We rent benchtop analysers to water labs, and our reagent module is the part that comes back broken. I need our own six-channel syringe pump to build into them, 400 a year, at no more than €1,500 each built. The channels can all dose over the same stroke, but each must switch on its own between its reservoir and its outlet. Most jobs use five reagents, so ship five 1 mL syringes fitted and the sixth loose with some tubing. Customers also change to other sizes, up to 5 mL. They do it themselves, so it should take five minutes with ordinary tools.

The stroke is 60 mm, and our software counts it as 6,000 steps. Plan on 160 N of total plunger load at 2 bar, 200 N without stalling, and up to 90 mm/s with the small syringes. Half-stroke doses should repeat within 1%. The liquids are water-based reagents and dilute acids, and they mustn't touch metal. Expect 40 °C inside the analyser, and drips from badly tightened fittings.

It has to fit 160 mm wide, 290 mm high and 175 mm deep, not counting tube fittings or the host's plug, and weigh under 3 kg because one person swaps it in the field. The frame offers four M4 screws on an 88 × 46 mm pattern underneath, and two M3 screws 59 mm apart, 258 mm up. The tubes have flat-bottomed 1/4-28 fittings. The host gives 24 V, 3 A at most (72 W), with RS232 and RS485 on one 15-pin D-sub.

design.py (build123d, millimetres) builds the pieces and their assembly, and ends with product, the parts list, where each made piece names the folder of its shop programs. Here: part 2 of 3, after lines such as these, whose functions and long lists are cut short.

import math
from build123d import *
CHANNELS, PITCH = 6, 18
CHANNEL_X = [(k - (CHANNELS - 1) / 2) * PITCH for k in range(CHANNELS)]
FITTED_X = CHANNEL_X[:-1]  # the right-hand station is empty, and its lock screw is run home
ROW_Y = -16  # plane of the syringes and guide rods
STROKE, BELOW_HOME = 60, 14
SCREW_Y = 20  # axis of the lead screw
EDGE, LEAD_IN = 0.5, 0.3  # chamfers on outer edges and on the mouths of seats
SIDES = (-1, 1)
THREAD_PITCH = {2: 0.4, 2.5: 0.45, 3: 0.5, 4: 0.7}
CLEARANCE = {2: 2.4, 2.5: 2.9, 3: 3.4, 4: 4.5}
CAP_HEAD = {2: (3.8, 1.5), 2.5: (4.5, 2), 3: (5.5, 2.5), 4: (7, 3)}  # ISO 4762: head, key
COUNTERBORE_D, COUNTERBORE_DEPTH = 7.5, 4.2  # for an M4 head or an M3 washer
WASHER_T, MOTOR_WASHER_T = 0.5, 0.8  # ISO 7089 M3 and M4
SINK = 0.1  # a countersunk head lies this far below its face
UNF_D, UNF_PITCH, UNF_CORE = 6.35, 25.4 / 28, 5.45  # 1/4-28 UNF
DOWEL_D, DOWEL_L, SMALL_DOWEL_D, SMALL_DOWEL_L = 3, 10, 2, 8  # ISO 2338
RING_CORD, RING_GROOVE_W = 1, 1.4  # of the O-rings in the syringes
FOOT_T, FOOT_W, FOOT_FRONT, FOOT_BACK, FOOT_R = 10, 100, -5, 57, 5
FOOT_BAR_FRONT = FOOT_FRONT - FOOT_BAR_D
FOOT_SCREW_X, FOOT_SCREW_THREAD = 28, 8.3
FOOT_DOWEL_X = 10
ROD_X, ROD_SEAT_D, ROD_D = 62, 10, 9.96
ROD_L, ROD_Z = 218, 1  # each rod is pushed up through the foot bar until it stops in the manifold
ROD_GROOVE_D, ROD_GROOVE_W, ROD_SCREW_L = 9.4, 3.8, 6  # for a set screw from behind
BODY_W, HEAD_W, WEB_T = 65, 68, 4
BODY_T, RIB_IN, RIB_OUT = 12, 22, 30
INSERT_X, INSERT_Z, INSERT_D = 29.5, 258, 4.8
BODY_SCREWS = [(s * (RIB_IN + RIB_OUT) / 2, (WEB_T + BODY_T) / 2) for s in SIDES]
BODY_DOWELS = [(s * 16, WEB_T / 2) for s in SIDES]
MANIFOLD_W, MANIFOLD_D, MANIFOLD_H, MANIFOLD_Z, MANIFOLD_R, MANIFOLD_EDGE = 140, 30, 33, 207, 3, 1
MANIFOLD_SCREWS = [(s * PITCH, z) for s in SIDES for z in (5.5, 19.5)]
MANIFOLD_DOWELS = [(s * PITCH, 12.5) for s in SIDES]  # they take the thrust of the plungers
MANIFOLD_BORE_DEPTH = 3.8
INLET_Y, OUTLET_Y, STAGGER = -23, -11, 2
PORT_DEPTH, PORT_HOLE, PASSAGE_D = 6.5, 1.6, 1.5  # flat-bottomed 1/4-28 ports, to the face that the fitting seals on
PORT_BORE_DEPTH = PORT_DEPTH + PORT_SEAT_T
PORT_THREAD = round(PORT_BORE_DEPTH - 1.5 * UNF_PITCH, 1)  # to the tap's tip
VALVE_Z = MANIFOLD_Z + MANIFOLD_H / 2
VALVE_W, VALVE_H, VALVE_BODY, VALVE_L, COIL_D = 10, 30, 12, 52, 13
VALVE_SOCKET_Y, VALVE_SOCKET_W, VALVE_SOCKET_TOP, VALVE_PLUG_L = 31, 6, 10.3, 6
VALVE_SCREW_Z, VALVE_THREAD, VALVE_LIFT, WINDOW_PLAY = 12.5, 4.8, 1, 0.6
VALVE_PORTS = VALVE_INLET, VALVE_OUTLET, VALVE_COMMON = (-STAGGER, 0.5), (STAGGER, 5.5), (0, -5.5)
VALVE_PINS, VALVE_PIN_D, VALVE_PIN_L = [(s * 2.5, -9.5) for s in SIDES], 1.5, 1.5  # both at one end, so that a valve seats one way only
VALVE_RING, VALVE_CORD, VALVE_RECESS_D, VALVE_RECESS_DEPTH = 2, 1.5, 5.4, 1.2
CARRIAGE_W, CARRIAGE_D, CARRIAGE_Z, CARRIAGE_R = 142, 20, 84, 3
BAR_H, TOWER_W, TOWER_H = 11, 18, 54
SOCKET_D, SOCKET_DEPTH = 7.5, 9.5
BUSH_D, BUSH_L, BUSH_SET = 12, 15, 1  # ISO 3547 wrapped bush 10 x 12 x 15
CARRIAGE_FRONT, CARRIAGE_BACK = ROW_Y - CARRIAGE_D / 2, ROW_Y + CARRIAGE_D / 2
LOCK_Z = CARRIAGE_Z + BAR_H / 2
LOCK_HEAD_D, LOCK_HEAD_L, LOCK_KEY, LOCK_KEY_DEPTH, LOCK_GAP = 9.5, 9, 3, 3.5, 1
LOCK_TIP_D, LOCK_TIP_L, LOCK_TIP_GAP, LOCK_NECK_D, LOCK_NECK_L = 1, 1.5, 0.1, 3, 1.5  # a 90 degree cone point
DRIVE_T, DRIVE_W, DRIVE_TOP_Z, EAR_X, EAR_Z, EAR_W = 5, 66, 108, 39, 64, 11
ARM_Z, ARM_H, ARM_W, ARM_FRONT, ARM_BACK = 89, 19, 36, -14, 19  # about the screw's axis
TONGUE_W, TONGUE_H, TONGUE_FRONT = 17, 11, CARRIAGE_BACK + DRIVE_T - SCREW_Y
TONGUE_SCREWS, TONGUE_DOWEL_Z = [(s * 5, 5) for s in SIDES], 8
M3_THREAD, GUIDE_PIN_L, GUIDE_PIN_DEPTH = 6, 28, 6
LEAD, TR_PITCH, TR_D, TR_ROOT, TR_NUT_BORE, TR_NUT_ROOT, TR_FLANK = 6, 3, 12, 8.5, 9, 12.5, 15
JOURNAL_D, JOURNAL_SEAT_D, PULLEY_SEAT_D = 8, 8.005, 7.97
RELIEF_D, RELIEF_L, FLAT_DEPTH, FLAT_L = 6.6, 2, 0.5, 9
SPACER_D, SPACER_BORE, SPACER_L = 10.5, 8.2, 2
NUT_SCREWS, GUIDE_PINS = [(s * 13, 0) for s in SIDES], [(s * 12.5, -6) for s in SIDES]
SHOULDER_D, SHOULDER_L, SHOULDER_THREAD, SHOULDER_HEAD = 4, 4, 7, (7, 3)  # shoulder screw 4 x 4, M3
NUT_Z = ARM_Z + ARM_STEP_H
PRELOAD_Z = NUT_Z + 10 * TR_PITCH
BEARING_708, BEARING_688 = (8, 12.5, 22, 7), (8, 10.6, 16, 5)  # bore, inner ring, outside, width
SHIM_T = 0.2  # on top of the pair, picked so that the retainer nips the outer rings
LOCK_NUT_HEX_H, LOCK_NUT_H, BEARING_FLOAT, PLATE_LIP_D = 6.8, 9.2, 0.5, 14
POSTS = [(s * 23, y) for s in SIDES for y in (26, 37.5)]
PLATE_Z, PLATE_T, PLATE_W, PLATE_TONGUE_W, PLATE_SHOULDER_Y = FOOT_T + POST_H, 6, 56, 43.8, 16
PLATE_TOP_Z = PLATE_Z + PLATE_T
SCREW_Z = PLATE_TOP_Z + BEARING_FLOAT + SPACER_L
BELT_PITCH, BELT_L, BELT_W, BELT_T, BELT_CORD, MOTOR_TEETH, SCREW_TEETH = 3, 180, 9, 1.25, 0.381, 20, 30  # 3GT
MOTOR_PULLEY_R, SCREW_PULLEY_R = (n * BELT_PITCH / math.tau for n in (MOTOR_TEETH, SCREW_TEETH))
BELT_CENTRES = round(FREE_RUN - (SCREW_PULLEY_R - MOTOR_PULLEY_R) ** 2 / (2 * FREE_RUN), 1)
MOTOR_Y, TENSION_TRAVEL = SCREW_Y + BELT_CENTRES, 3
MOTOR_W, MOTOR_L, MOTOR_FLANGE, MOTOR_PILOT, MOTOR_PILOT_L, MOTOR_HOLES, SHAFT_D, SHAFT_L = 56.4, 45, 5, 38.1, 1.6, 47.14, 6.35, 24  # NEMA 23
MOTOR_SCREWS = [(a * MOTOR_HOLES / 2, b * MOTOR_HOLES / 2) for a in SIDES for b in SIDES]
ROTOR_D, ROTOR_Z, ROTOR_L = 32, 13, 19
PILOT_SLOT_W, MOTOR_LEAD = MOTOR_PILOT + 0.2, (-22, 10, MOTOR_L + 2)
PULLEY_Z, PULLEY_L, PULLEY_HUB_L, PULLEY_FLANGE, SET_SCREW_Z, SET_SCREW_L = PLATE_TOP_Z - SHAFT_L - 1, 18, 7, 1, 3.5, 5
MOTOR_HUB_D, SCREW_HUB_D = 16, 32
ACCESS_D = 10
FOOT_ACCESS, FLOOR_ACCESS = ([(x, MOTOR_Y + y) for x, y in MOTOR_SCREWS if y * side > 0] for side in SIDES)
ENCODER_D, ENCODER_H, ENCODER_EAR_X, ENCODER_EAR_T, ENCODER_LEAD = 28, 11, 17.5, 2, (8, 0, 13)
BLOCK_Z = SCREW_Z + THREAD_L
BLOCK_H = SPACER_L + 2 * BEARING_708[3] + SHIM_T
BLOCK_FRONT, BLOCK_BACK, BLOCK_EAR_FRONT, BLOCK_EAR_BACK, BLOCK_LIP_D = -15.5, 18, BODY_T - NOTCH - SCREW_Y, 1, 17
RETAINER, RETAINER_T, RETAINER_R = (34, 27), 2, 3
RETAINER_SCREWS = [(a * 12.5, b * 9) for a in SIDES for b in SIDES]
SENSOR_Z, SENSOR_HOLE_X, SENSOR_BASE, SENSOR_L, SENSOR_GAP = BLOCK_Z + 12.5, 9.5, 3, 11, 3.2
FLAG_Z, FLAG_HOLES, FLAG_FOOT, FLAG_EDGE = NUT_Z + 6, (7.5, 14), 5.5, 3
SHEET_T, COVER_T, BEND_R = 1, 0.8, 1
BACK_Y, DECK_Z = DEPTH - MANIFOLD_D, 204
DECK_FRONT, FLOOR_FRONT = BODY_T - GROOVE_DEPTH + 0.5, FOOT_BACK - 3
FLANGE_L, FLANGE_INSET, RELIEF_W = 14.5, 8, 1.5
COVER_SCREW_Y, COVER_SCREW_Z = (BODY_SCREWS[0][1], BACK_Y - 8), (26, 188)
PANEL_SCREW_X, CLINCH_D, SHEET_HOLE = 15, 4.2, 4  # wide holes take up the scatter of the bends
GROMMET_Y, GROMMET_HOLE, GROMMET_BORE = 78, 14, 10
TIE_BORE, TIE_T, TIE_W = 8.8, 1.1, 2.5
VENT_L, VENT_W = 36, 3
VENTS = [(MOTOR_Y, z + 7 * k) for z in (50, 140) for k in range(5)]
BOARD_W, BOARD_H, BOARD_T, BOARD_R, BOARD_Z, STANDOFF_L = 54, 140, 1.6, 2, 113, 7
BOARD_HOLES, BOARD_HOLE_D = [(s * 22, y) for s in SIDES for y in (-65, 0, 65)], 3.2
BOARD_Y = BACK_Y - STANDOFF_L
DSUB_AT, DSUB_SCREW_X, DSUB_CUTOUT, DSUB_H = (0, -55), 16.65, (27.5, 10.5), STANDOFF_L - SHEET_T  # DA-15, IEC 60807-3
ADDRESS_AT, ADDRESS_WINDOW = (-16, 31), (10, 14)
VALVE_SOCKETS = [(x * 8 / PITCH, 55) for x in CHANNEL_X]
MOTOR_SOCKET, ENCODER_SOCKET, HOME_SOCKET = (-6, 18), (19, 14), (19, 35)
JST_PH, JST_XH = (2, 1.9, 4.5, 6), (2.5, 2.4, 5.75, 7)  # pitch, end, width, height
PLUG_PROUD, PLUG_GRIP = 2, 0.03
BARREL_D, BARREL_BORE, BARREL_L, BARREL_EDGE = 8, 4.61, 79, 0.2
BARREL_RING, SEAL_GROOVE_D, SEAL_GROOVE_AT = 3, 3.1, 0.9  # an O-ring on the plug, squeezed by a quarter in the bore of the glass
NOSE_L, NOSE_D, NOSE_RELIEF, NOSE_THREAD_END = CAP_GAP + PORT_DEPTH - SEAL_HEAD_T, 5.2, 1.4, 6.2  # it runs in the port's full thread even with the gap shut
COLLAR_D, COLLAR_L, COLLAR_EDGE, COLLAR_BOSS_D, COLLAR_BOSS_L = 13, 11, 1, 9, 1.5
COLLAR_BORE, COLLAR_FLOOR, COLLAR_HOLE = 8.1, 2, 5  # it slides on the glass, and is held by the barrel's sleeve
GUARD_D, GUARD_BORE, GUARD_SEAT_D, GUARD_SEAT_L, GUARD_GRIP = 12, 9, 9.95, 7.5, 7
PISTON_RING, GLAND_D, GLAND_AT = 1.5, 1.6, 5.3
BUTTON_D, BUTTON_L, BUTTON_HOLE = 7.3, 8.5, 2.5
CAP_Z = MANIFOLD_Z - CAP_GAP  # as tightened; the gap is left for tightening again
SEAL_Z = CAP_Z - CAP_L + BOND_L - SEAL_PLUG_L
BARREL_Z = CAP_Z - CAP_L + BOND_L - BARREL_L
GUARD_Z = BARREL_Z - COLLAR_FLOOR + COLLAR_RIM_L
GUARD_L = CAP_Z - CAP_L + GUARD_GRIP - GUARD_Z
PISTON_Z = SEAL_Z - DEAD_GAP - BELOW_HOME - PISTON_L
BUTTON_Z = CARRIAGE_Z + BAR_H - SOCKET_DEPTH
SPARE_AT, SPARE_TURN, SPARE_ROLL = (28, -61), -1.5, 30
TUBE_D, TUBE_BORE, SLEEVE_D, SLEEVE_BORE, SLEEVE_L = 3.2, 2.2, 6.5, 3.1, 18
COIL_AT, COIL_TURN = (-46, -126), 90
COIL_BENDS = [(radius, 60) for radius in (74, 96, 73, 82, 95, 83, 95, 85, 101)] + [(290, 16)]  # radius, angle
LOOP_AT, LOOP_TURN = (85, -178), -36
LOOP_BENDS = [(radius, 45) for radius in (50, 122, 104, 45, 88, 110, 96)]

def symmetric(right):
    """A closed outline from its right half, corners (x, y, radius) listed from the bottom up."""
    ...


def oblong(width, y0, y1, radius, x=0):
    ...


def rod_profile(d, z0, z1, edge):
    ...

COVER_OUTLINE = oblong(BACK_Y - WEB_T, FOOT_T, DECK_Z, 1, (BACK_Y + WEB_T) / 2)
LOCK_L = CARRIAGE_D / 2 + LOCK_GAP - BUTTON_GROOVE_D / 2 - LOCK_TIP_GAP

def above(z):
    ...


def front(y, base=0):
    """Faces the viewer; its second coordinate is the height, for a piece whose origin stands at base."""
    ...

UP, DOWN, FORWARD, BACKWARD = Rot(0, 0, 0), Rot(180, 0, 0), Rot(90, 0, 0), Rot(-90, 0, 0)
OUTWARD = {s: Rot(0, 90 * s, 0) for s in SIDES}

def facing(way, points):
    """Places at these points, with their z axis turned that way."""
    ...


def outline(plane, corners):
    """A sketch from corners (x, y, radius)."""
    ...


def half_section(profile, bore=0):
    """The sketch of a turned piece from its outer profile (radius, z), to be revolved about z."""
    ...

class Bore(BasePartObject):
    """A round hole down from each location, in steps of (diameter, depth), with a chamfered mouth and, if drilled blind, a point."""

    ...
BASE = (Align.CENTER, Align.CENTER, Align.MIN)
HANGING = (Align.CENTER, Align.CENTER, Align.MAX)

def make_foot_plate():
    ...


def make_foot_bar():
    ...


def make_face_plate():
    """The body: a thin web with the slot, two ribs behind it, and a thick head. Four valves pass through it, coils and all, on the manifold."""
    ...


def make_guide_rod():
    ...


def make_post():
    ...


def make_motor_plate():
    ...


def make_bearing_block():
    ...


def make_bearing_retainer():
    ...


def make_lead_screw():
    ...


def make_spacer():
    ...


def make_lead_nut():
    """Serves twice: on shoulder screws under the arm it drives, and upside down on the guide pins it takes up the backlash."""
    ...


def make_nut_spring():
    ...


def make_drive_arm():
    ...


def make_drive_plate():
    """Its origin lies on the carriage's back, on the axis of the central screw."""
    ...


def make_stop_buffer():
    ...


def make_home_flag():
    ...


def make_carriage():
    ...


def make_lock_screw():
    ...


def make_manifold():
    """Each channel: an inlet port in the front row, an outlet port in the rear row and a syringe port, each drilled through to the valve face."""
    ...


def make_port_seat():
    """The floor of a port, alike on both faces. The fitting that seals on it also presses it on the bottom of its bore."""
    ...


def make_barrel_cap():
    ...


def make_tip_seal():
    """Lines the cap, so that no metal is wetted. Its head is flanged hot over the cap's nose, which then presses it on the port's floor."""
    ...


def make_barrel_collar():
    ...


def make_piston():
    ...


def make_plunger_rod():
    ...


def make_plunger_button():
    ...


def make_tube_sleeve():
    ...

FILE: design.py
# ---------------------------------------------------------------- covers and board
def panel_holes():
    """(x, height, diameter) of the round holes in the rear panel's back."""
    return ([(x, BOARD_Z + y, CLINCH_D) for x, y in BOARD_HOLES] + [(s * PANEL_SCREW_X, PLATE_Z + PLATE_T / 2, SHEET_HOLE) for s in SIDES]
            + [(s * DSUB_SCREW_X, BOARD_Z + DSUB_AT[1], 3.2) for s in SIDES])


def panel_windows():
    return [oblong(w, BOARD_Z + y - h / 2, BOARD_Z + y + h / 2, 2, x) for (x, y), (w, h) in ((DSUB_AT, DSUB_CUTOUT), (ADDRESS_AT, ADDRESS_WINDOW))]


def make_rear_panel():
    """Back, deck and floor in one sheet, with a flange for each side cover."""
    inner, outer_r = BACK_Y - SHEET_T, BEND_R + SHEET_T
    low, high = FOOT_T + FLANGE_INSET, DECK_Z - FLANGE_INSET
    back = front(BACK_Y, FOOT_T)
    with BuildPart() as panel:
        profile = [(FLOOR_FRONT, FOOT_T, 0), (BACK_Y, FOOT_T, outer_r), (BACK_Y, DECK_Z, outer_r), (DECK_FRONT, DECK_Z, 0), (DECK_FRONT, DECK_Z - SHEET_T, 0),
                   (inner, DECK_Z - SHEET_T, BEND_R), (inner, FOOT_T + SHEET_T, BEND_R), (FLOOR_FRONT, FOOT_T + SHEET_T, 0)]
        extrude(outline(Plane((0, 0, -FOOT_T), x_dir=(0, 1, 0), z_dir=(1, 0, 0)), profile), RIB_OUT, both=True)
        for s in SIDES:
            extrude(outline(back, oblong(2 * (outer_r + EDGE), low - RELIEF_W, high + RELIEF_W, 0, s * RIB_OUT)), SHEET_T, mode=Mode.SUBTRACT)
        flanges = symmetric([(RIB_OUT - SHEET_T, inner, BEND_R), (RIB_OUT - SHEET_T, BACK_Y - FLANGE_L, 0), (RIB_OUT, BACK_Y - FLANGE_L, 0), (RIB_OUT, BACK_Y, outer_r)])
        extrude(outline(above(low - FOOT_T), flanges), high - low)
        with BuildSketch(back):
            for x, z, d in panel_holes():
                with Locations((x, z)):
                    Circle(d / 2)
        extrude(amount=SHEET_T, mode=Mode.SUBTRACT)
        for window in panel_windows():
            extrude(outline(back, window), SHEET_T, mode=Mode.SUBTRACT)
        with Locations(*[Pos(s * RIB_OUT, COVER_SCREW_Y[1], z - FOOT_T) * OUTWARD[s] for s in SIDES for z in COVER_SCREW_Z]):
            Bore((CLINCH_D, SHEET_T))
        with Locations((0, GROMMET_Y, DECK_Z - FOOT_T)):
            Bore((GROMMET_HOLE, SHEET_T))
        with Locations(*facing(DOWN, FLOOR_ACCESS)):
            Bore((ACCESS_D, SHEET_T))
    return panel.part


def make_side_cover():
    with BuildPart() as cover:
        with BuildSketch():
            add(outline(Plane.XY, COVER_OUTLINE))
            with Locations(*[(y, z) for y in COVER_SCREW_Y for z in COVER_SCREW_Z]):
                Circle(SHEET_HOLE / 2, mode=Mode.SUBTRACT)
            with Locations(*VENTS):
                SlotOverall(VENT_L, VENT_W, mode=Mode.SUBTRACT)
        extrude(amount=COVER_T)
    return cover.part


def make_board():
    with BuildPart() as board:
        with BuildSketch():
            RectangleRounded(BOARD_W, BOARD_H, BOARD_R)
            with Locations(*BOARD_HOLES):
                Circle(BOARD_HOLE_D / 2, mode=Mode.SUBTRACT)
        extrude(amount=BOARD_T)
    return board.part


# ---------------------------------------------------------------- bought units
def make_barrel():
    with BuildPart() as barrel:
        revolve(half_section(rod_profile(BARREL_D, 0, BARREL_L, BARREL_EDGE), BARREL_BORE))
        with Locations(DOWN, Pos(0, 0, BARREL_L)):
            Bore((BARREL_BORE, 1), mouth=LEAD_IN)
    return barrel.part


def make_barrel_sleeve():
    with BuildPart() as guard:
        revolve(half_section(rod_profile(GUARD_D, 0, GUARD_L, BARREL_EDGE), GUARD_BORE))
        with Locations(DOWN, Pos(0, 0, GUARD_L)):
            Bore((GUARD_SEAT_D, GUARD_SEAT_L), mouth=BARREL_EDGE)
    return guard.part


def make_tube(bends, closed):
    """FEP tube that starts in its sleeve, along x; a closed loop ends in it too."""
    start = 0.5 if closed else 1 - SLEEVE_L / 2
    with BuildPart() as tube:
        with BuildLine() as centre:
            run = Line((start, 0), (SLEEVE_L / 2, 0))
            for radius, angle in bends:
                run = JernArc(run @ 1, run % 1, radius, angle)
            if closed:
                rest = 360 - sum(angle for _, angle in bends)
                run = JernArc(run @ 1, run % 1, (run @ 1).Y / (1 - math.cos(math.radians(rest))), rest)
                Line(run @ 1, (-start, 0))
        with BuildSketch(Plane.YZ.offset(start)):
            Circle(TUBE_D / 2)
            Circle(TUBE_BORE / 2, mode=Mode.SUBTRACT)
        sweep(path=centre.line, clean=False)
    return tube.part


VALVE_SEAT, POPPET_L, CORE_Y, CORE_L, CORE_D, STEM_D = 4, 3, 14, 20, 6, 1.2  # along the valve's axis


def make_valve():
    """Three-way solenoid valve along +y. Unpowered, its poppet shuts the inlet seat; powered, the outlet seat."""
    far_seat = VALVE_SEAT + POPPET_L + VALVE_LIFT
    with BuildPart() as valve:
        with BuildSketch(front(0)):
            SlotOverall(VALVE_H, VALVE_W, rotation=90)
            with Locations((0, VALVE_SCREW_Z), (0, -VALVE_SCREW_Z)):
                Circle(1.1, mode=Mode.SUBTRACT)
        extrude(amount=-VALVE_BODY)
        coil = [(VALVE_W / 2 - EDGE, VALVE_BODY), (VALVE_W / 2 - EDGE, VALVE_BODY + 1), *rod_profile(COIL_D, VALVE_BODY + 1, VALVE_L, EDGE)]
        revolve(BACKWARD * half_section(coil), Axis.Y)
        extrude(outline(above(0), oblong(VALVE_SOCKET_W, VALVE_SOCKET_Y, VALVE_L - PLUG_PROUD, EDGE)), VALVE_SOCKET_TOP)
        with Locations((0, VALVE_L - PLUG_PROUD, VALVE_LEAD_Z)):
            Box(VALVE_SOCKET_W - 1.4, 2 * (VALVE_PLUG_L - PLUG_PROUD), 2.4, mode=Mode.SUBTRACT)
        with Locations((0, VALVE_SOCKET_Y + 3, VALVE_SOCKET_TOP)):
            Box(VALVE_SOCKET_W - 1.4, 3, 1, align=HANGING, mode=Mode.SUBTRACT)  # the window in the socket's cover
        with Locations(*facing(FORWARD, [(x, 0, z) for x, z in VALVE_PINS])):
            Cylinder(VALVE_PIN_D / 2, VALVE_PIN_L, align=BASE)
        room = [(0.8, 1.6), (0.8, VALVE_SEAT), (2.8, VALVE_SEAT), (2.8, far_seat), (1.5, far_seat), (1.5, far_seat + 3), (STEM_D / 2 + 0.03, far_seat + 3),
                (STEM_D / 2 + 0.03, CORE_Y), (CORE_D / 2 + 0.04, CORE_Y), (CORE_D / 2 + 0.04, CORE_Y + CORE_L + VALVE_LIFT)]
        revolve(BACKWARD * half_section(room), Axis.Y, mode=Mode.SUBTRACT)
        for (x, z), y in ((VALVE_INLET, VALVE_SEAT - 1.6), (VALVE_COMMON, VALVE_SEAT + 2), (VALVE_OUTLET, far_seat + 2)):
            with Locations(Pos(x, 0, z) * FORWARD):
                Bore((1.6, y + 0.8))
            with Locations(Plane((x, y, z), z_dir=(x, 0, z))):
                Bore((1.4, math.hypot(x, z)))
    return valve.part


VALVE_LEAD_Z = VALVE_SOCKET_TOP - 1.9


def make_valve_armature():
    with BuildPart() as armature:
        profile = [(1.9, VALVE_SEAT), (1.9, VALVE_SEAT + POPPET_L), (STEM_D / 2, VALVE_SEAT + POPPET_L), (STEM_D / 2, CORE_Y), (CORE_D / 2, CORE_Y), (CORE_D / 2, CORE_Y + CORE_L)]
        revolve(BACKWARD * half_section(profile), Axis.Y)
    return armature.part


def make_valve_plug():
    with BuildPart() as plug:
        Box(VALVE_SOCKET_W - 1.4 + PLUG_GRIP, VALVE_PLUG_L, 2.4 + PLUG_GRIP, align=(Align.CENTER, Align.MAX, Align.CENTER))
        Box(VALVE_SOCKET_W, PLUG_PROUD, 3.6, align=(Align.CENTER, Align.MAX, Align.CENTER))
    return plug.part


def make_motor_stator():
    with BuildPart() as stator:
        with BuildSketch():
            RectangleRounded(MOTOR_W, MOTOR_W, 4)
        extrude(amount=MOTOR_FLANGE)
        with BuildSketch(above(MOTOR_FLANGE)):
            Rectangle(MOTOR_W, MOTOR_W)
            with GridLocations(MOTOR_W, MOTOR_W, 2, 2):
                RectangleRounded(18, 18, 4, mode=Mode.SUBTRACT)
        extrude(amount=MOTOR_L - MOTOR_FLANGE)
        Cylinder(MOTOR_PILOT / 2, MOTOR_PILOT_L, align=HANGING)
        with Locations(MOTOR_LEAD):
            Box(7, 10, 3, align=HANGING)
        bore, start, end = SHAFT_D / 2 + 0.03, ROTOR_Z - 0.05, ROTOR_Z + ROTOR_L + 0.05
        revolve(half_section([(bore, -MOTOR_PILOT_L), (bore, start), (ROTOR_D / 2 + 0.2, start), (ROTOR_D / 2 + 0.2, end), (bore, end), (bore, MOTOR_L)]), mode=Mode.SUBTRACT)
        with Locations(*facing(DOWN, MOTOR_SCREWS)):
            Bore((4, MOTOR_FLANGE))  # M4
        with Locations(*[(s * ENCODER_EAR_X, 0, MOTOR_L) for s in SIDES]):
            Bore((2.5, 5.5))
    return stator.part


def make_motor_rotor():
    with BuildPart() as rotor:
        revolve(half_section(rod_profile(SHAFT_D, -SHAFT_L, MOTOR_L + 8, LEAD_IN)))
        with Locations((0, 0, ROTOR_Z)):
            Cylinder(ROTOR_D / 2, ROTOR_L, align=BASE)
        with Locations((0, SHAFT_D / 2 - FLAT_DEPTH, -SHAFT_L)):
            Box(SHAFT_D, 1, 15, align=(Align.CENTER, Align.MIN, Align.MIN), mode=Mode.SUBTRACT)
    return rotor.part


def make_encoder():
    with BuildPart() as encoder:
        with BuildSketch():
            SlotCenterToCenter(2 * ENCODER_EAR_X, 7)
            with Locations(*[(s * ENCODER_EAR_X, 0) for s in SIDES]):
                Circle(CLEARANCE[2.5] / 2, mode=Mode.SUBTRACT)
        extrude(amount=ENCODER_EAR_T)
        revolve(half_section([(ENCODER_D / 2, 0), (ENCODER_D / 2, ENCODER_H - 1), (ENCODER_D / 2 - 1, ENCODER_H)]))
        with Locations(ENCODER_LEAD):
            Cylinder(3, 3, align=HANGING)
        revolve(half_section([(4.55, 0), (4.55, 3.5), (11.5, 3.5), (11.5, 5.5), (4.55, 5.5), (4.55, 8.5)]), mode=Mode.SUBTRACT)
    return encoder.part


def make_encoder_disc():
    with BuildPart() as disc:
        revolve(half_section([(4.5, 1), (4.5, 4.2), (11, 4.2), (11, 4.8), (4.5, 4.8), (4.5, 8)], SHAFT_D))
    return disc.part


def make_pulley(teeth, bore, hub):
    """3GT pulley, hub down; its set screw comes from -y."""
    tip = teeth * BELT_PITCH / math.tau - BELT_CORD
    with BuildPart() as pulley:
        revolve(half_section(rod_profile(hub, 0, PULLEY_HUB_L, LEAD_IN)))
        with BuildSketch(above(PULLEY_HUB_L)):
            Circle(tip)
            with PolarLocations(tip - 0.3, teeth):
                Circle(0.85, mode=Mode.SUBTRACT)
        extrude(amount=PULLEY_L - PULLEY_HUB_L - PULLEY_FLANGE)
        with Locations((0, 0, PULLEY_L)):
            Cylinder(round(tip + 2.5), PULLEY_FLANGE, align=HANGING)
            Bore((bore, PULLEY_L), mouth=LEAD_IN)
        with Locations(Pos(0, 0, SET_SCREW_Z) * BACKWARD):
            Bore((4, hub / 2))  # M4
    return pulley.part


def make_belt():
    with BuildPart() as belt:
        with BuildSketch():
            for grow, mode in ((BELT_T, Mode.ADD), (0, Mode.SUBTRACT)):
                big, small = SCREW_PULLEY_R - BELT_CORD + grow, MOTOR_PULLEY_R - BELT_CORD + grow
                lean = math.asin((big - small) / BELT_CENTRES)
                a, b = (big * math.cos(lean), big * math.sin(lean)), (small * math.cos(lean), BELT_CENTRES + small * math.sin(lean))
                with BuildLine():
                    Line(a, b)
                    ThreePointArc(b, (0, BELT_CENTRES + small), (-b[0], b[1]))
                    Line((-b[0], b[1]), (-a[0], a[1]))
                    ThreePointArc((-a[0], a[1]), (0, -big), a)
                make_face(mode=mode)
        extrude(amount=BELT_W)
    return belt.part


def make_home_sensor():
    with BuildPart() as sensor:
        with BuildSketch():
            SlotCenterToCenter(2 * SENSOR_HOLE_X, 6.4)
            with Locations(*[(s * SENSOR_HOLE_X, 0) for s in SIDES]):
                Circle(1.6, mode=Mode.SUBTRACT)
        extrude(amount=SENSOR_BASE)
        with GridLocations(SENSOR_GAP + 4.4, 0, 2, 1):
            Box(4.4, 6.4, SENSOR_L, align=BASE)
    return sensor.part


def make_socket(series, poles):
    """JST top-entry header; the slit in its wall keys the plug."""
    pitch, end, width, height = series
    with BuildPart() as socket:
        Box(poles * pitch + end, width, height, align=BASE)
        with Locations((0, 0, 1.5)):
            Box(poles * pitch + end - 1.2, width - 1.2, height, align=BASE, mode=Mode.SUBTRACT)
            with Locations((0, width / 2)):
                Box(1.2, 2, height, align=BASE, mode=Mode.SUBTRACT)
    return socket.part


def make_plug(series, poles):
    pitch, end, width, height = series
    with BuildPart() as plug:
        with Locations((0, 0, 1.5)):
            Box(poles * pitch + end - 1.2 + PLUG_GRIP, width - 1.2 + PLUG_GRIP, height - 1.5, align=BASE)
            with Locations((0, width / 2 - 0.5)):
                Box(1, 1, height - 1.5, align=BASE)
        with Locations((0, 0, height)):
            Box(poles * pitch + end, width, PLUG_PROUD, align=BASE)
    return plug.part


def make_dsub():
    """DA-15 plug with straight solder pins, standing on z = 0."""
    with BuildPart() as dsub:
        with BuildSketch():
            RectangleRounded(39.2, 12.5, 1)
        extrude(amount=DSUB_H)
        extrude(outline(above(DSUB_H), symmetric([(11.8, -4.6, 2.5), (13.4, 4.6, 2.5)])), 6)
        extrude(outline(above(DSUB_H + 0.5), symmetric([(11.4, -4.2, 2.1), (12.9, 4.2, 2.1)])), 6, mode=Mode.SUBTRACT)
        with Locations(*[((k - 7) * 2.77 / 2, 1.42 * (-1) ** k, DSUB_H) for k in range(15)]):
            Cylinder(0.5, 5.3, align=BASE)
        with Locations(*[(s * DSUB_SCREW_X, 0, DSUB_H) for s in SIDES]):
            Bore((3, DSUB_H - 0.5))
    return dsub.part


def make_jack_screw():
    with BuildPart() as screw:
        extrude(hexagon(4.75, 0), 4.8)
        Cylinder(1.5, 5.5, align=HANGING)
        with Locations((0, 0, 4.8)):
            Bore((2.85, 4))  # 4-40 UNC
    return screw.part


def make_grommet():
    lip, neck = GROMMET_HOLE / 2 + 2, GROMMET_HOLE / 2
    with BuildPart() as grommet:
        profile = [(lip - 1, -SHEET_T - 2), (lip, -SHEET_T - 1), (lip, -SHEET_T), (neck, -SHEET_T), (neck, 0), (lip, 0), (lip, 1), (lip - 1, 2)]
        revolve(half_section(profile, GROMMET_BORE))
    return grommet.part


def make_cable_tie():
    """Drawn round the six valve leads; it bears on the grommet when they are pulled."""
    with BuildPart() as tie:
        Cylinder(TIE_BORE / 2 + TIE_T, TIE_W, align=HANGING)
        with Locations((0, -TIE_BORE / 2 - 1.5)):
            Box(4.5, 4, 4.5, align=HANGING)
        Hole(TIE_BORE / 2)
    return tie.part


# ---------------------------------------------------------------- standard parts
def hexagon(flats, z):
    with BuildSketch(above(z)) as sketch:
        RegularPolygon(flats / 2, 6, major_radius=False)
    return sketch.sketch


def make_ring(bore, outside, length):
    with BuildPart() as ring:
        Cylinder(outside / 2, length, align=BASE)
        Hole(bore / 2)
    return ring.part


def make_screw(d, length, head, key, key_depth):
    """A shank down from z = 0 under the head's profile, with a hexagon socket."""
    with BuildPart() as screw:
        revolve(half_section([(0.38 * d, -length), (d / 2, 0.12 * d - length), *head]))
        extrude(hexagon(key, head[-1][1]), -key_depth, mode=Mode.SUBTRACT)
    return screw.part


def make_cap_screw(d, length):
    head, key = CAP_HEAD[d]
    return make_screw(d, length, [(d / 2, 0), (head / 2, 0), (head / 2, 0.9 * d), (head / 2 - 0.08 * d, d)], key, 0.55 * d)


def make_button_screw(d, length):
    return make_screw(d, length, [(d / 2, 0), (0.95 * d, 0), (0.95 * d, 0.08 * d), (0.86 * d, 0.22 * d), (0.42 * d, 0.55 * d)], 2 * d / 3, 0.35 * d)


def make_countersunk_screw(d, length):
    return make_screw(d, length, [(d / 2, -0.62 * d), (1.12 * d, 0)], CAP_HEAD[d][1] - 0.5, 0.4 * d)


def make_shoulder_screw():
    """Its origin lies on the shoulder's face that bears on the work."""
    head, height = SHOULDER_HEAD
    return make_screw(3, SHOULDER_THREAD, [(1.5, 0), (SHOULDER_D / 2, 0), (SHOULDER_D / 2, SHOULDER_L), (head / 2, SHOULDER_L),
                                           *rod_profile(head, 0, SHOULDER_L + height, LEAD_IN)[2:]], 2, 2)


def make_set_screw(d, length):
    return make_screw(d, length, [(d / 2, 0)], d / 2, 0.5 * d)


def make_dowel(d, length):
    with BuildPart() as dowel:
        revolve(half_section(rod_profile(d, 0, length, d / 6)))  # ISO 2338: the lead-in is 0.5 long on a 3 mm pin
    return dowel.part


def make_lock_nut():
    with BuildPart() as nut:
        extrude(hexagon(13, 0), LOCK_NUT_HEX_H)
        revolve(half_section(rod_profile(15.2, 0, LOCK_NUT_HEX_H, 1.1), JOURNAL_D), mode=Mode.INTERSECT)
        revolve(half_section([(6.1, LOCK_NUT_HEX_H), (6.1, LOCK_NUT_H - 0.9), (5.2, LOCK_NUT_H)], JOURNAL_D))
    return nut.part


def make_o_ring(bore, cord=RING_CORD):
    with BuildPart() as ring:
        Torus((bore + cord) / 2, cord / 2)
    return ring.part


def make_clinch_nut():
    with BuildPart() as nut:
        revolve(half_section([(CLINCH_D / 2, -0.9), (CLINCH_D / 2, 0), (3.15, 0), (3.15, 1.5)], 3))
    return nut.part


def make_bearing(size):
    """Inner ring and outer ring with its shields."""
    bore, ring, outside, width = size
    with BuildPart() as outer:
        rim, shield = outside / 2, outside / 2 - 1.4
        revolve(half_section([(shield, 0.3), (shield, 0), *rod_profile(outside, 0, width, 0.3), (shield, width), (shield, width - 0.3)], ring + 0.1))
    return make_ring(bore, ring, width), outer.part


def lying(place, *parts):
    """The place, lowered or raised until these parts lie on the bench."""
    return Pos(0, 0, -min((place * part).bounding_box().min.Z for part in parts)) * place


def tilt(rise, run):
    return math.degrees(math.atan(rise / run))

def copies(name, first, last=None):
    """Names of the copies first to last, or of the first so many."""
    return [f"{name}-{k}" for k in (range(first, last + 1) if last else range(1, first + 1))]


if __name__ == "__main__":
    guide_rod, post, spacer, lead_nut, stop_buffer, lock_screw = make_guide_rod(), make_post(), make_spacer(), make_lead_nut(), make_stop_buffer(), make_lock_screw()
    cap, seal, barrel, collar, barrel_sleeve = make_barrel_cap(), make_tip_seal(), make_barrel(), make_barrel_collar(), make_barrel_sleeve()
    piston, plunger_rod, button = make_piston(), make_plunger_rod(), make_plunger_button()
    barrel_ring, piston_ring = make_o_ring(BARREL_RING), make_o_ring(PISTON_RING)
    valve, armature, valve_plug, valve_ring, port_seat = make_valve(), make_valve_armature(), make_valve_plug(), make_o_ring(VALVE_RING, VALVE_CORD), make_port_seat()
    side_cover, sleeve, tube_coil, tube_loop = make_side_cover(), make_tube_sleeve(), make_tube(COIL_BENDS, False), make_tube(LOOP_BENDS, True)
    thrust_inner, thrust_outer = make_bearing(BEARING_708)
    floating_inner, floating_outer = make_bearing(BEARING_688)
    bush, insert, washer = make_ring(ROD_SEAT_D, BUSH_D + 0.04, BUSH_L), make_ring(3, INSERT_D + 0.06, WEB_T), make_ring(3.2, 7, WASHER_T)
    dowel, small_dowel, guide_pin = make_dowel(DOWEL_D, DOWEL_L), make_dowel(SMALL_DOWEL_D, SMALL_DOWEL_L), make_dowel(DOWEL_D, GUIDE_PIN_L)
    motor_washer, shoulder_screw, rod_screw = make_ring(4.3, 9, MOTOR_WASHER_T), make_shoulder_screw(), make_set_screw(4, ROD_SCREW_L)
    clinch_nut, standoff, jack_screw = make_clinch_nut(), make_ring(3, CLINCH_D, STANDOFF_L), make_jack_screw()
    lead_socket, lead_plug = make_socket(JST_PH, 2), make_plug(JST_PH, 2)
    m2x16, m25x6, m3x8, m3x12, m3x35 = (make_cap_screw(*size) for size in ((2, 16), (2.5, 6), (3, 8), (3, 12), (3, 35)))
    m4x12, m4x16, m4x20, m4x25 = (make_cap_screw(4, length) for length in (12, 16, 20, 25))
    sunk_m3x10, sunk_m4x16, sunk_m4x20 = (make_countersunk_screw(*size) for size in ((3, 10), (4, 16), (4, 20)))
    button_m3x6, set_screw = make_button_screw(3, 6), make_set_screw(4, SET_SCREW_L)

    on_screw, on_motor = Pos(0, SCREW_Y), Pos(0, MOTOR_Y, PLATE_TOP_Z)
    on_board = Pos(0, BOARD_Y, BOARD_Z) * FORWARD
    on_parts = on_board * Pos(0, 0, BOARD_T)
    on_cover = Location(Plane.YZ)
    *thrust_z, pair_top_z = (BLOCK_Z + SPACER_L + k * BEARING_708[3] for k in range(3))
    block_top_z = BLOCK_Z + BLOCK_H
    valves = [Pos(x, 0, VALVE_Z) for x in CHANNEL_X]
    tube_floors = [(x + side * STAGGER, y, MANIFOLD_Z + MANIFOLD_H - PORT_BORE_DEPTH) for side, y in zip(SIDES, (INLET_Y, OUTLET_Y)) for x in CHANNEL_X]
    syringe_floors = [(x, ROW_Y, MANIFOLD_Z + PORT_DEPTH) for x in CHANNEL_X]
    screw_pulley_at, motor_pulley_at = Pos(0, SCREW_Y, PULLEY_Z), Pos(0, MOTOR_Y, PULLEY_Z) * Rot(0, 0, 180)
    manifold_seats = facing(FORWARD, [(x, MANIFOLD_BORE_DEPTH - MANIFOLD_D, MANIFOLD_Z + z) for x, z in MANIFOLD_SCREWS])
    motor_seats = facing(DOWN, [(x, MOTOR_Y + y, PLATE_Z) for x, y in MOTOR_SCREWS])
    spare_tilt = tilt((COLLAR_D - GUARD_D) / 2, GUARD_L - BARREL_EDGE + EDGE)
    spare = lying(Pos(*SPARE_AT) * Rot(0, 0, SPARE_TURN) * Rot(-90 - spare_tilt, 0, 0) * Rot(0, 0, SPARE_ROLL) * Pos(0, 0, -CAP_Z), Pos(0, 0, GUARD_Z) * barrel_sleeve, Pos(0, 0, BARREL_Z - COLLAR_FLOOR) * collar)
    barrels = [*(Pos(x, ROW_Y) for x in FITTED_X), spare]
    plungers = [*barrels[:-1], spare * Pos(0, 0, BELOW_HOME)]
    tube_tilt = Rot(-tilt((SLEEVE_D - TUBE_D) / 2, 178), 0, 0)
    coil_at = lying(Pos(*COIL_AT) * Rot(0, 0, COIL_TURN) * tube_tilt, tube_coil, OUTWARD[1] * sleeve)
    loop_at = lying(Pos(*LOOP_AT) * Rot(0, 0, LOOP_TURN) * tube_tilt, tube_loop, OUTWARD[1] * sleeve)

    assembly = Compound(children=[
        Location() * make_foot_plate(),  # Foot plate-1
        Location() * make_foot_bar(),  # Foot bar-1
        *[Pos(s * FOOT_DOWEL_X, FOOT_FRONT + DOWEL_L / 2, FOOT_T / 2) * FORWARD * dowel for s in SIDES],  # Foot dowel
        *[Pos(s * FOOT_SCREW_X, FOOT_BAR_FRONT + COUNTERBORE_DEPTH, FOOT_T / 2) * FORWARD * m4x25 for s in SIDES],  # Foot screw
        Pos(0, 0, FOOT_T) * make_face_plate(),  # Face plate-1
        *[Pos(x, y, FOOT_T - SMALL_DOWEL_L / 2) * small_dowel for x, y in BODY_DOWELS],  # Body dowel
        *[Pos(x, y, SINK) * DOWN * sunk_m4x20 for x, y in BODY_SCREWS],  # Body screw
        *[Pos(s * INSERT_X, WEB_T, INSERT_Z) * FORWARD * insert for s in SIDES],  # Fixing insert
        *[Pos(x, DOWEL_L / 2, MANIFOLD_Z + z) * FORWARD * dowel for x, z in MANIFOLD_DOWELS],  # Manifold dowel
        *[Pos(x, y, FOOT_T) * post for x, y in POSTS],  # Post
        *[Pos(x, y, SINK) * DOWN * sunk_m4x16 for x, y in POSTS],  # Post screw
        Pos(0, 0, PLATE_Z) * make_motor_plate(),  # Motor plate-1
        *[Pos(x, y, PLATE_TOP_Z) * m4x12 for x, y in POSTS],  # Plate screw
        on_motor * make_motor_stator(),  # Motor stator-1
        on_motor * make_motor_rotor(),  # Motor rotor-1
        *[seat * motor_washer for seat in motor_seats],  # Motor washer
        *[seat * Pos(0, 0, MOTOR_WASHER_T) * m4x12 for seat in motor_seats],  # Motor screw
        on_motor * Pos(0, 0, MOTOR_L) * make_encoder(),  # Encoder-1
        on_motor * Pos(0, 0, MOTOR_L) * make_encoder_disc(),  # Encoder disc-1
        *[on_motor * Pos(s * ENCODER_EAR_X, 0, MOTOR_L + ENCODER_EAR_T) * m25x6 for s in SIDES],  # Encoder screw
        motor_pulley_at * make_pulley(MOTOR_TEETH, SHAFT_D, MOTOR_HUB_D),  # Motor pulley-1
        screw_pulley_at * make_pulley(SCREW_TEETH, JOURNAL_D, SCREW_HUB_D),  # Screw pulley-1
        *[at * Pos(0, FLAT_DEPTH - d / 2 - SET_SCREW_L, SET_SCREW_Z) * FORWARD * set_screw for at, d in ((motor_pulley_at, SHAFT_D), (screw_pulley_at, JOURNAL_D))],  # Set screw
        screw_pulley_at * Pos(0, 0, PULLEY_HUB_L + 0.5) * make_belt(),  # Belt-1
        on_screw * Pos(0, 0, SCREW_Z) * make_lead_screw(),  # Lead screw-1
        *[on_screw * Pos(0, 0, z) * spacer for z in (SCREW_Z - SPACER_L, BLOCK_Z, pair_top_z)],  # Spacer
        on_screw * Pos(0, 0, SCREW_Z - SPACER_L - BEARING_688[3]) * floating_inner,  # Floating bearing inner-1
        on_screw * Pos(0, 0, SCREW_Z - SPACER_L - BEARING_688[3]) * floating_outer,  # Floating bearing outer-1
        *[on_screw * Pos(0, 0, z) * thrust_inner for z in thrust_z],  # Fixed bearing inner
        *[on_screw * Pos(0, 0, z) * thrust_outer for z in thrust_z],  # Fixed bearing outer
        on_screw * Pos(0, 0, pair_top_z) * make_ring(16, BEARING_708[2] - 0.1, SHIM_T),  # Preload shim-1
        on_screw * Pos(0, 0, pair_top_z + SPACER_L) * make_lock_nut(),  # Lock nut-1
        on_screw * Pos(0, 0, BLOCK_Z) * make_bearing_block(),  # Bearing block-1
        *[Pos(x, SCREW_Y + BLOCK_EAR_BACK, BLOCK_Z + BLOCK_H / 2) * BACKWARD * m4x16 for x, _ in BODY_SCREWS],  # Block screw
        on_screw * Pos(0, 0, block_top_z) * make_bearing_retainer(),  # Bearing retainer-1
        *[on_screw * Pos(x, y, block_top_z + RETAINER_T) * m3x8 for x, y in RETAINER_SCREWS],  # Retainer screw
        on_screw * Pos(0, BLOCK_BACK, SENSOR_Z) * BACKWARD * make_home_sensor(),  # Home sensor-1
        *[on_screw * Pos(s * SENSOR_HOLE_X, BLOCK_BACK + SENSOR_BASE, SENSOR_Z) * BACKWARD * m3x8 for s in SIDES],  # Sensor screw
        on_screw * Pos(0, 0, NUT_Z) * lead_nut,  # Lead nut-1
        on_screw * Pos(0, 0, PRELOAD_Z) * Rot(0, 180, 0) * lead_nut,  # Lead nut-2
        *[on_screw * Pos(x, y, NUT_Z) * DOWN * shoulder_screw for x, y in NUT_SCREWS],  # Nut screw
        on_screw * Pos(0, 0, ARM_Z + ARM_H) * make_nut_spring(),  # Nut spring-1
        *[on_screw * Pos(x, y, ARM_Z + ARM_H - GUIDE_PIN_DEPTH) * guide_pin for x, y in GUIDE_PINS],  # Guide pin
        on_screw * Pos(0, 0, ARM_Z) * make_drive_arm(),  # Drive arm-1
        on_screw * Pos(0, ARM_BACK, FLAG_Z) * make_home_flag(),  # Home flag-1
        *[on_screw * Pos(x, ARM_BACK + SHEET_T, FLAG_Z) * BACKWARD * button_m3x6 for x in FLAG_HOLES],  # Flag screw
        Pos(0, CARRIAGE_BACK, LOCK_Z) * make_drive_plate(),  # Drive plate-1
        on_screw * Pos(0, TONGUE_FRONT + DOWEL_L / 2, ARM_Z + TONGUE_DOWEL_Z) * FORWARD * dowel,  # Arm dowel-1
        *[Pos(x, CARRIAGE_BACK + SINK, ARM_Z + z) * FORWARD * sunk_m3x10 for x, z in TONGUE_SCREWS],  # Arm screw
        *[Pos(s * EAR_X, CARRIAGE_BACK + DRIVE_T, EAR_Z) * BACKWARD * stop_buffer for s in SIDES],  # Stop buffer
        *[Pos(s * EAR_X, CARRIAGE_BACK, EAR_Z) * FORWARD * m3x12 for s in SIDES],  # Buffer screw
        *[Pos(s * PITCH, CARRIAGE_BACK + DRIVE_T, LOCK_Z) * FORWARD * dowel for s in SIDES],  # Carriage dowel
        Pos(0, ROW_Y, CARRIAGE_Z) * make_carriage(),  # Carriage-1
        Pos(0, CARRIAGE_FRONT + COUNTERBORE_DEPTH, LOCK_Z) * FORWARD * m4x20,  # Carriage screw-1
        *[Pos(s * ROD_X, ROW_Y, CARRIAGE_Z + z) * bush for z in (BUSH_SET, TOWER_H - BUSH_SET - BUSH_L) for s in SIDES],  # Guide bush
        *[Pos(x, CARRIAGE_FRONT - LOCK_GAP * (x in FITTED_X), LOCK_Z) * FORWARD * lock_screw for x in CHANNEL_X],  # Lock screw
        *[Pos(s * ROD_X, ROW_Y, ROD_Z) * guide_rod for s in SIDES],  # Guide rod
        *[Pos(s * ROD_X, ROW_Y + ROD_GROOVE_D / 2 + ROD_SCREW_L, FOOT_T / 2) * BACKWARD * rod_screw for s in SIDES],  # Rod screw
        Pos(0, 0, MANIFOLD_Z) * make_manifold(),  # Manifold-1
        *[seat * washer for seat in manifold_seats],  # Manifold washer
        *[seat * Pos(0, 0, WASHER_T) * m3x35 for seat in manifold_seats],  # Manifold screw
        *[Pos(*at) * port_seat for at in tube_floors + syringe_floors],  # Port seat
        *[at * Pos(u, -VALVE_RECESS_DEPTH / 2, v) * FORWARD * valve_ring for at in valves for u, v in VALVE_PORTS],  # Valve O-ring
        *[at * valve for at in valves],  # Valve
        *[at * armature for at in valves],  # Valve armature
        *[at * Pos(0, VALVE_BODY, s * VALVE_SCREW_Z) * BACKWARD * m2x16 for at in valves for s in SIDES],  # Valve screw
        *[at * Pos(0, VALVE_L, VALVE_LEAD_Z) * valve_plug for at in valves],  # Valve plug
        *[at * Pos(0, 0, CAP_Z) * cap for at in barrels],  # Barrel cap
        *[at * Pos(0, 0, SEAL_Z) * seal for at in barrels],  # Tip seal
        *[at * Pos(0, 0, SEAL_Z + SEAL_GROOVE_AT + RING_GROOVE_W / 2) * barrel_ring for at in barrels],  # Barrel O-ring
        *[at * Pos(0, 0, GUARD_Z) * barrel_sleeve for at in barrels],  # Barrel sleeve
        *[at * Pos(0, 0, BARREL_Z) * barrel for at in barrels],  # Barrel
        *[at * Pos(0, 0, BARREL_Z - COLLAR_FLOOR) * collar for at in barrels],  # Barrel collar
        *[at * Pos(0, 0, PISTON_Z) * piston for at in plungers],  # Piston
        *[at * Pos(0, 0, PISTON_Z + GLAND_AT + RING_GROOVE_W / 2) * piston_ring for at in plungers],  # Piston O-ring
        *[at * Pos(0, 0, BUTTON_Z + BUTTON_L) * plunger_rod for at in plungers],  # Plunger rod
        *[at * Pos(0, 0, BUTTON_Z) * button for at in plungers],  # Plunger button
        Pos(0, 0, FOOT_T) * make_rear_panel(),  # Rear panel-1
        *[Pos(s * PANEL_SCREW_X, BACK_Y, PLATE_Z + PLATE_T / 2) * BACKWARD * button_m3x6 for s in SIDES],  # Panel screw
        *[Pos(s * (RIB_OUT - SHEET_T), COVER_SCREW_Y[1], z) * OUTWARD[-s] * clinch_nut for s in SIDES for z in COVER_SCREW_Z],  # Clinch nut
        *[on_board * Pos(x, y, -STANDOFF_L) * standoff for x, y in BOARD_HOLES],  # Standoff
        Pos(0, GROMMET_Y, DECK_Z) * make_grommet(),  # Grommet-1
        Pos(0, GROMMET_Y, DECK_Z - SHEET_T - 2) * make_cable_tie(),  # Cable tie-1
        on_board * make_board(),  # Board-1
        *[on_parts * Pos(x, y) * button_m3x6 for x, y in BOARD_HOLES],  # Board screw
        on_board * Pos(*DSUB_AT) * Rot(0, 180, 0) * make_dsub(),  # Host connector-1
        *[Pos(s * DSUB_SCREW_X, BACK_Y, BOARD_Z + DSUB_AT[1]) * BACKWARD * jack_screw for s in SIDES],  # Jack screw
        *[on_parts * Pos(*at) * lead_socket for at in VALVE_SOCKETS],  # Valve lead socket
        *[on_parts * Pos(*at) * lead_plug for at in VALVE_SOCKETS],  # Valve lead plug
        on_parts * Pos(*MOTOR_SOCKET) * make_socket(JST_XH, 4),  # Motor socket-1
        on_parts * Pos(*MOTOR_SOCKET) * make_plug(JST_XH, 4),  # Motor plug-1
        on_parts * Pos(*ENCODER_SOCKET) * make_socket(JST_PH, 4),  # Encoder socket-1
        on_parts * Pos(*ENCODER_SOCKET) * make_plug(JST_PH, 4),  # Encoder plug-1
        on_parts * Pos(*HOME_SOCKET) * make_socket(JST_PH, 3),  # Sensor socket-1
        on_parts * Pos(*HOME_SOCKET) * make_plug(JST_PH, 3),  # Sensor plug-1
        *[Pos(x, 0, 0) * on_cover * side_cover for x in (-RIB_OUT - COVER_T, RIB_OUT)],  # Side cover
        *[Pos(s * (RIB_OUT + COVER_T), y, z) * OUTWARD[s] * button_m3x6 for s in SIDES for y in COVER_SCREW_Y for z in COVER_SCREW_Z],  # Cover screw
        coil_at * tube_coil,  # Tube coil-1
        loop_at * tube_loop,  # Tube loop-1
        *[at * OUTWARD[1] * sleeve for at in (coil_at, loop_at)],  # Tube sleeve
    ])

    BLACK, STEEL = "#121214 anodised aluminium", "stainless steel"
    X, Y, Z = [1, 0, 0], [0, 1, 0], [0, 0, 1]
    LEFT, FRONT, UNDER = [-1, 0, 0], [0, -1, 0], [0, 0, -1]
    fitted, all_six = len(FITTED_X), range(1, CHANNELS + 1)

    def made(folder, material, finish, **more):
        return {"folder": folder, "material": material, "finish": finish, **more}

    def bought(name, finish=STEEL, **more):
        return {"bought": name, "finish": finish, **more}

    def thread(d, start, end, male=False, pitch=None):
        return {"male": male, "d": d, "pitch": pitch or THREAD_PITCH[d], "from": list(start), "to": list(end)}

    def put(names, way=None, travel=30, **more):
        step = {"put": [names] if isinstance(names, str) else names, **more}
        return {**step, "from": way, "travel": travel} if way else step

    def pairs(first, second, how):
        """Joins copy by copy, or each of the first to one second."""
        return [[a, b, how] for a, b in zip(first, [second] * len(first) if isinstance(second, str) else second)]

    def syringe_steps(k, axis):
        """Builds syringe k, whose nose points along axis."""
        back = [-v for v in axis]
        return [
            {"group": f"plunger {k}", "steps": [put(f"Plunger rod-{k}"), put(f"Plunger button-{k}", back, 12), put(f"Piston O-ring-{k}", axis, 12), put(f"Piston-{k}", axis, 12)]},
            {"group": f"liner {k}", "steps": [put(f"Tip seal-{k}"), put(f"Barrel O-ring-{k}", back, 10)]},
            {"group": f"syringe {k}", "steps": [put(f"Barrel cap-{k}"), put(f"@liner {k}", back, 30), put(f"Barrel-{k}", back, 15),
                                                put(f"Barrel sleeve-{k}", back, 90), put(f"Barrel collar-{k}", back, 15), put(f"@plunger {k}", back, 90)]}]

    def lead(d, finish, *points):
        return {"d": d, "finish": finish, "through": [["frame", list(at), list(way)] for at, way in points]}

    def plug_end(at, series):
        return (at[0], BOARD_Y - BOARD_T - series[3] - PLUG_PROUD, BOARD_Z + at[1]), Y

    def valve_lead(k):
        """From the valve's plug inward behind the coils, down through the grommet and back to the board."""
        x, side = CHANNEL_X[k], math.copysign(1, CHANNEL_X[k])
        rank = round(abs(x) / PITCH - 0.5)
        across = [((x - side * 9, VALVE_L + 11, VALVE_Z + 0.5), (-side, 0.1, -0.15)), ((x - side * 22, VALVE_L + 14, VALVE_Z - 1), (-side, 0.4, -0.2))] if rank == 2 else []
        down = (side * (1.3, 3.3, 1.9)[rank], GROMMET_Y + (-2.8, 0, 2.8)[rank])
        return lead(2, "black rubber", ((x, VALVE_L, VALVE_Z + VALVE_LEAD_Z), Y), *across, ((*down, DECK_Z + 3), UNDER), ((*down, DECK_Z - 8), UNDER), plug_end(VALVE_SOCKETS[k], JST_PH))

    spare_axis = list((spare * Pos(0, 0, 1)).position - spare.position)
    motor_name = "stepper motor NEMA 23, 45 mm, 1.8 deg, 2.1 A, 1.2 N m, double shaft, flange tapped M4, 24 V drive"
    encoder_name = "optical kit encoder 5 V 0.1 W, 400 lines, 6.35 mm bore"
    thrust_name = "angular contact ball bearing 708, 8 x 22 x 7, sealed, of a matched pair, back to back, light preload"
    valve_name = "3/2 diaphragm solenoid valve 24 V 2 W, PEEK and FKM, spring return, 0.2 MPa"
    nylon = {"finish": "white plastic", "material": "PA6"}
    to_valves = lambda lift: {f"valve {k}": lift for k in all_six}
    stroke_top, stroke_bottom = BELOW_HOME, BELOW_HOME - STROKE
    slide = ["Carriage-1", "Carriage screw-1", "Drive plate-1", "Drive arm-1", "Arm dowel-1", "Nut spring-1", "Home flag-1", *copies("Guide bush", 4),
             *(name for piece in ("Carriage dowel", "Guide pin", "Arm screw", "Stop buffer", "Buffer screw", "Lead nut", "Nut screw", "Flag screw") for name in copies(piece, 2))]
    lowered = dict.fromkeys(slide, [0, 0, -5 * LEAD])

    product = {
        "name": "Six-channel syringe pump",
        "yearly": 400,
        "pieces": {
            "Foot plate": made("foot_plate", "aluminium 6061-T6", BLACK),
            "Foot bar": made("foot_bar", "aluminium 6061-T6", BLACK),
            "Face plate": made("face_plate", "aluminium 6061-T6", BLACK),
            "Post": made("post", "aluminium 6061-T6", BLACK),
            "Motor plate": made("motor_plate", "aluminium 6061-T6", BLACK),
            "Bearing block": made("bearing_block", "aluminium 6061-T6", BLACK),
            "Bearing retainer": made("bearing_retainer", "stainless steel 304", STEEL),
            "Lead screw": made("lead_screw", "stainless steel 303", "#161616 paint"),  # the coat is black PTFE
            "Spacer": made("spacer", "free-cutting steel 11SMnPb30", "blackened steel"),
            "Lead nut": made("lead_nut", "acetal (POM)", "black plastic"),
            "Nut spring": made("nut_spring", "stainless steel 304", STEEL),
            "Drive arm": made("drive_arm", "aluminium 6061-T6", BLACK),
            "Drive plate": made("drive_plate", "aluminium 6061-T6", BLACK),
            "Stop buffer": made("stop_buffer", "acetal (POM)", "dark grey plastic"),
            "Home flag": made("home_flag", "aluminium 5052-H32", BLACK),
            "Carriage": made("carriage", "aluminium 6061-T6", BLACK,
                             threads=[thread(4, (x, -CARRIAGE_D / 2, BAR_H / 2), (x, -SOCKET_D / 2, BAR_H / 2)) for x in CHANNEL_X]),
            "Lock screw": made("lock_screw", "free-cutting steel 11SMnPb30", "blackened steel", threads=[thread(4, (0, 0, -LOCK_NECK_L), (0, 0, LOCK_TIP_L - LOCK_L), True)]),
            "Guide rod": made("guide_rod", "stainless steel 420", STEEL),
            "Manifold": made("manifold", "PPSU", "#efe0d2 plastic",
                             threads=[thread(UNF_D, (x, ROW_Y, 0), (x, ROW_Y, PORT_THREAD), pitch=UNF_PITCH) for x in CHANNEL_X]),
            "Port seat": made("port_seat", "PPSU", "#efe0d2 plastic"),
            "Barrel cap": made("barrel_cap", "stainless steel 303", STEEL, threads=[thread(UNF_D, (0, 0, NOSE_RELIEF), (0, 0, NOSE_THREAD_END), True, UNF_PITCH)]),
            "Tip seal": made("tip_seal", "PTFE", "white plastic", set=True),
            "Barrel collar": made("barrel_collar", "acetal (POM)", "white plastic"),
            "Piston": made("piston", "PTFE", "white plastic", set=True),
            "Plunger rod": made("plunger_rod", "stainless steel 304", STEEL),
            "Plunger button": made("plunger_button", "stainless steel 304", STEEL),
            "Tube sleeve": made("tube_sleeve", "PPSU", "#efe0d2 plastic"),
            "Rear panel": made("rear_panel", "aluminium 5052-H32", BLACK),
            "Side cover": made("side_cover", "aluminium 5052-H32", BLACK),
            "Board": made("board", "FR4", "green plastic"),
            "Motor stator": bought(motor_name, "dark grey paint", grams=375, threads=[thread(4, (x, y, 0), (x, y, MOTOR_FLANGE)) for x, y in MOTOR_SCREWS]
                                   + [thread(2.5, (s * ENCODER_EAR_X, 0, MOTOR_L), (s * ENCODER_EAR_X, 0, MOTOR_L - 5.5)) for s in SIDES]),
            "Motor rotor": bought(motor_name, grams=125),
            "Encoder": bought(encoder_name, "black plastic", grams=10),
            "Encoder disc": bought(encoder_name, "aluminium", grams=2),
            "Motor pulley": bought("timing pulley 3GT, 20 teeth, one flange, bore 6.35", BLACK, material="aluminium 6061-T6", threads=[thread(4, (0, -SHAFT_D / 2, SET_SCREW_Z), (0, -MOTOR_HUB_D / 2, SET_SCREW_Z))]),
            "Screw pulley": bought("timing pulley 3GT, 30 teeth, bore 8", BLACK, material="aluminium 6061-T6", threads=[thread(4, (0, -JOURNAL_D / 2, SET_SCREW_Z), (0, -SCREW_HUB_D / 2, SET_SCREW_Z))]),
            "Belt": bought("timing belt 180-3GT-9", "black rubber", material="rubber CR", grams=4),
            "Home sensor": bought("slotted photo sensor 5 V 0.1 W, 3.2 mm gap, with lead", "black plastic", grams=3),
            "Valve": bought(valve_name, "#d4d5d8 plastic", grams=21),
            "Valve armature": bought(valve_name, grams=4),
            "Valve plug": bought("keyed plug of the valve lead, 2 poles", **nylon),
            "Barrel": bought("precision-bore borosilicate glass tube 8 x 4.61 x 79, bore within 0.01, outside within 0.02, ends bevelled and fire-polished", "clear", material="glass"),
            "Barrel sleeve": bought("clear polycarbonate tube 12 x 9 x 77, ends bored 9.95 within 0.02", "clear", grams=4.3),
            "Barrel O-ring": bought("ORING 3x1", "black rubber", material="rubber FKM"), "Piston O-ring": bought("ORING 1.5x1", "black rubber", material="rubber FKM"),
            "Valve O-ring": bought("ORING 2x1.5", "black rubber", material="rubber FKM"),
            "Tube coil": bought("FEP tube 3.2 x 2.2", "clear", material="PTFE", grams=8, flexible=True, tube=TUBE_D),
            "Tube loop": bought("FEP tube 3.2 x 2.2, short", "clear", material="PTFE", grams=5, flexible=True, tube=TUBE_D),
            "Guide bush": bought("PTFE-lined wrapped bush 10 x 12 x 15", "blackened steel", material="phosphor bronze", grams=4),  # steel, bronze and PTFE in layers
            "Fixed bearing inner": bought(thrust_name, material="bearing steel 100Cr6", grams=3.5), "Fixed bearing outer": bought(thrust_name, material="bearing steel 100Cr6", grams=8.5),
            "Floating bearing inner": bought("BEARING 688", "blackened steel"), "Floating bearing outer": bought("BEARING 688", "blackened steel"),
            "Preload shim": bought("shim ring DIN 988 16 x 22 x 0.2", material="spring steel"),
            "Lock nut": bought("ISO10511 M8x1"),
            "Nut screw": bought("socket shoulder screw 4 x 4, M3", material="stainless steel 303", threads=[thread(3, (0, 0, 0), (0, 0, -SHOULDER_THREAD), True)]),
            "Fixing insert": bought("knurled press-in threaded insert M3 x 4", material="stainless steel 303", threads=[thread(3, (0, 0, 0), (0, 0, WEB_T))]),
            "Grommet": bought("rubber grommet 10 x 14 x 1", "black rubber", material="rubber EPDM"),
            "Cable tie": bought("cable tie 100 x 2.5", "black plastic", material="PA6"),
            "Host connector": bought("D-sub connector DA-15, male, straight pins, 5 A", grams=9,
                                     threads=[thread(3, (s * DSUB_SCREW_X, 0, DSUB_H), (s * DSUB_SCREW_X, 0, 0.5)) for s in SIDES]),
            "Jack screw": bought("D-sub jack screw M3 / 4-40", material="brass C360", threads=[thread(3, (0, 0, 0), (0, 0, -5.5), True)]),
            "Valve lead socket": bought("JST socket B2B-PH-K, 2 A", **nylon), "Valve lead plug": bought("JST plug PHR-2, 2 A", **nylon),
            "Motor socket": bought("JST socket B4B-XH-A, 3 A", **nylon), "Motor plug": bought("JST plug XHP-4, 3 A", **nylon),
            "Encoder socket": bought("JST socket B4B-PH-K, 2 A", **nylon), "Encoder plug": bought("JST plug PHR-4, 2 A", **nylon),
            "Sensor socket": bought("JST socket B3B-PH-K, 2 A", **nylon), "Sensor plug": bought("JST plug PHR-3, 2 A", **nylon),
            "Foot dowel": bought("ISO2338 3x10"), "Carriage dowel": bought("ISO2338 3x10"), "Guide pin": bought("ISO2338 3x28"),
            "Manifold dowel": bought("ISO2338 3x10"), "Arm dowel": bought("ISO2338 3x10"), "Body dowel": bought("ISO2338 2x8"),
            "Foot screw": bought("ISO4762 M4x25"), "Carriage screw": bought("ISO4762 M4x20"), "Block screw": bought("ISO4762 M4x16"), "Plate screw": bought("ISO4762 M4x12"),
            "Manifold screw": bought("ISO4762 M3x35"), "Buffer screw": bought("ISO4762 M3x12", "blackened steel"),
            "Motor screw": bought("ISO4762 M4x12"), "Retainer screw": bought("ISO4762 M3x8"), "Sensor screw": bought("ISO4762 M3x8"),
            "Encoder screw": bought("ISO4762 M2.5x6"), "Valve screw": bought("ISO4762 M2x16"),
            "Body screw": bought("ISO10642 M4x20", "blackened steel"),  # class 10.9: they take a push at the top of the body
            "Post screw": bought("ISO10642 M4x16"), "Rod screw": bought("ISO4026 M4x6", "blackened steel"),
            "Arm screw": bought("ISO10642 M3x10", "blackened steel"),
            "Flag screw": bought("ISO7380 M3x6"), "Board screw": bought("ISO7380 M3x6"), "Panel screw": bought("ISO7380 M3x6", "blackened steel"),
            "Cover screw": bought("ISO7380 M3x6", "blackened steel"), "Set screw": bought("ISO4026 M4x5", "blackened steel"),
            "Manifold washer": bought("ISO7089 M3"), "Motor washer": bought("ISO7089 M4"),
            "Clinch nut": bought("CLINCH M3"), "Standoff": bought("STANDOFF M3x7"),
        },
        "bodies": {
            "frame": ["Foot plate-1"],
            "carriage": [*slide, *copies("Lock screw", CHANNELS),
                         *(name for piece in ("Piston", "Piston O-ring", "Plunger rod", "Plunger button") for name in copies(piece, fitted))],
            "spindle": ["Lead screw-1", "Screw pulley-1", "Set screw-2", "Floating bearing inner-1", *copies("Fixed bearing inner", 2), *copies("Spacer", 3), "Lock nut-1"],
            "rotor": ["Motor rotor-1", "Motor pulley-1", "Set screw-1", "Encoder disc-1"],
            **{f"armature {k}": [f"Valve armature-{k}"] for k in all_six},
        },
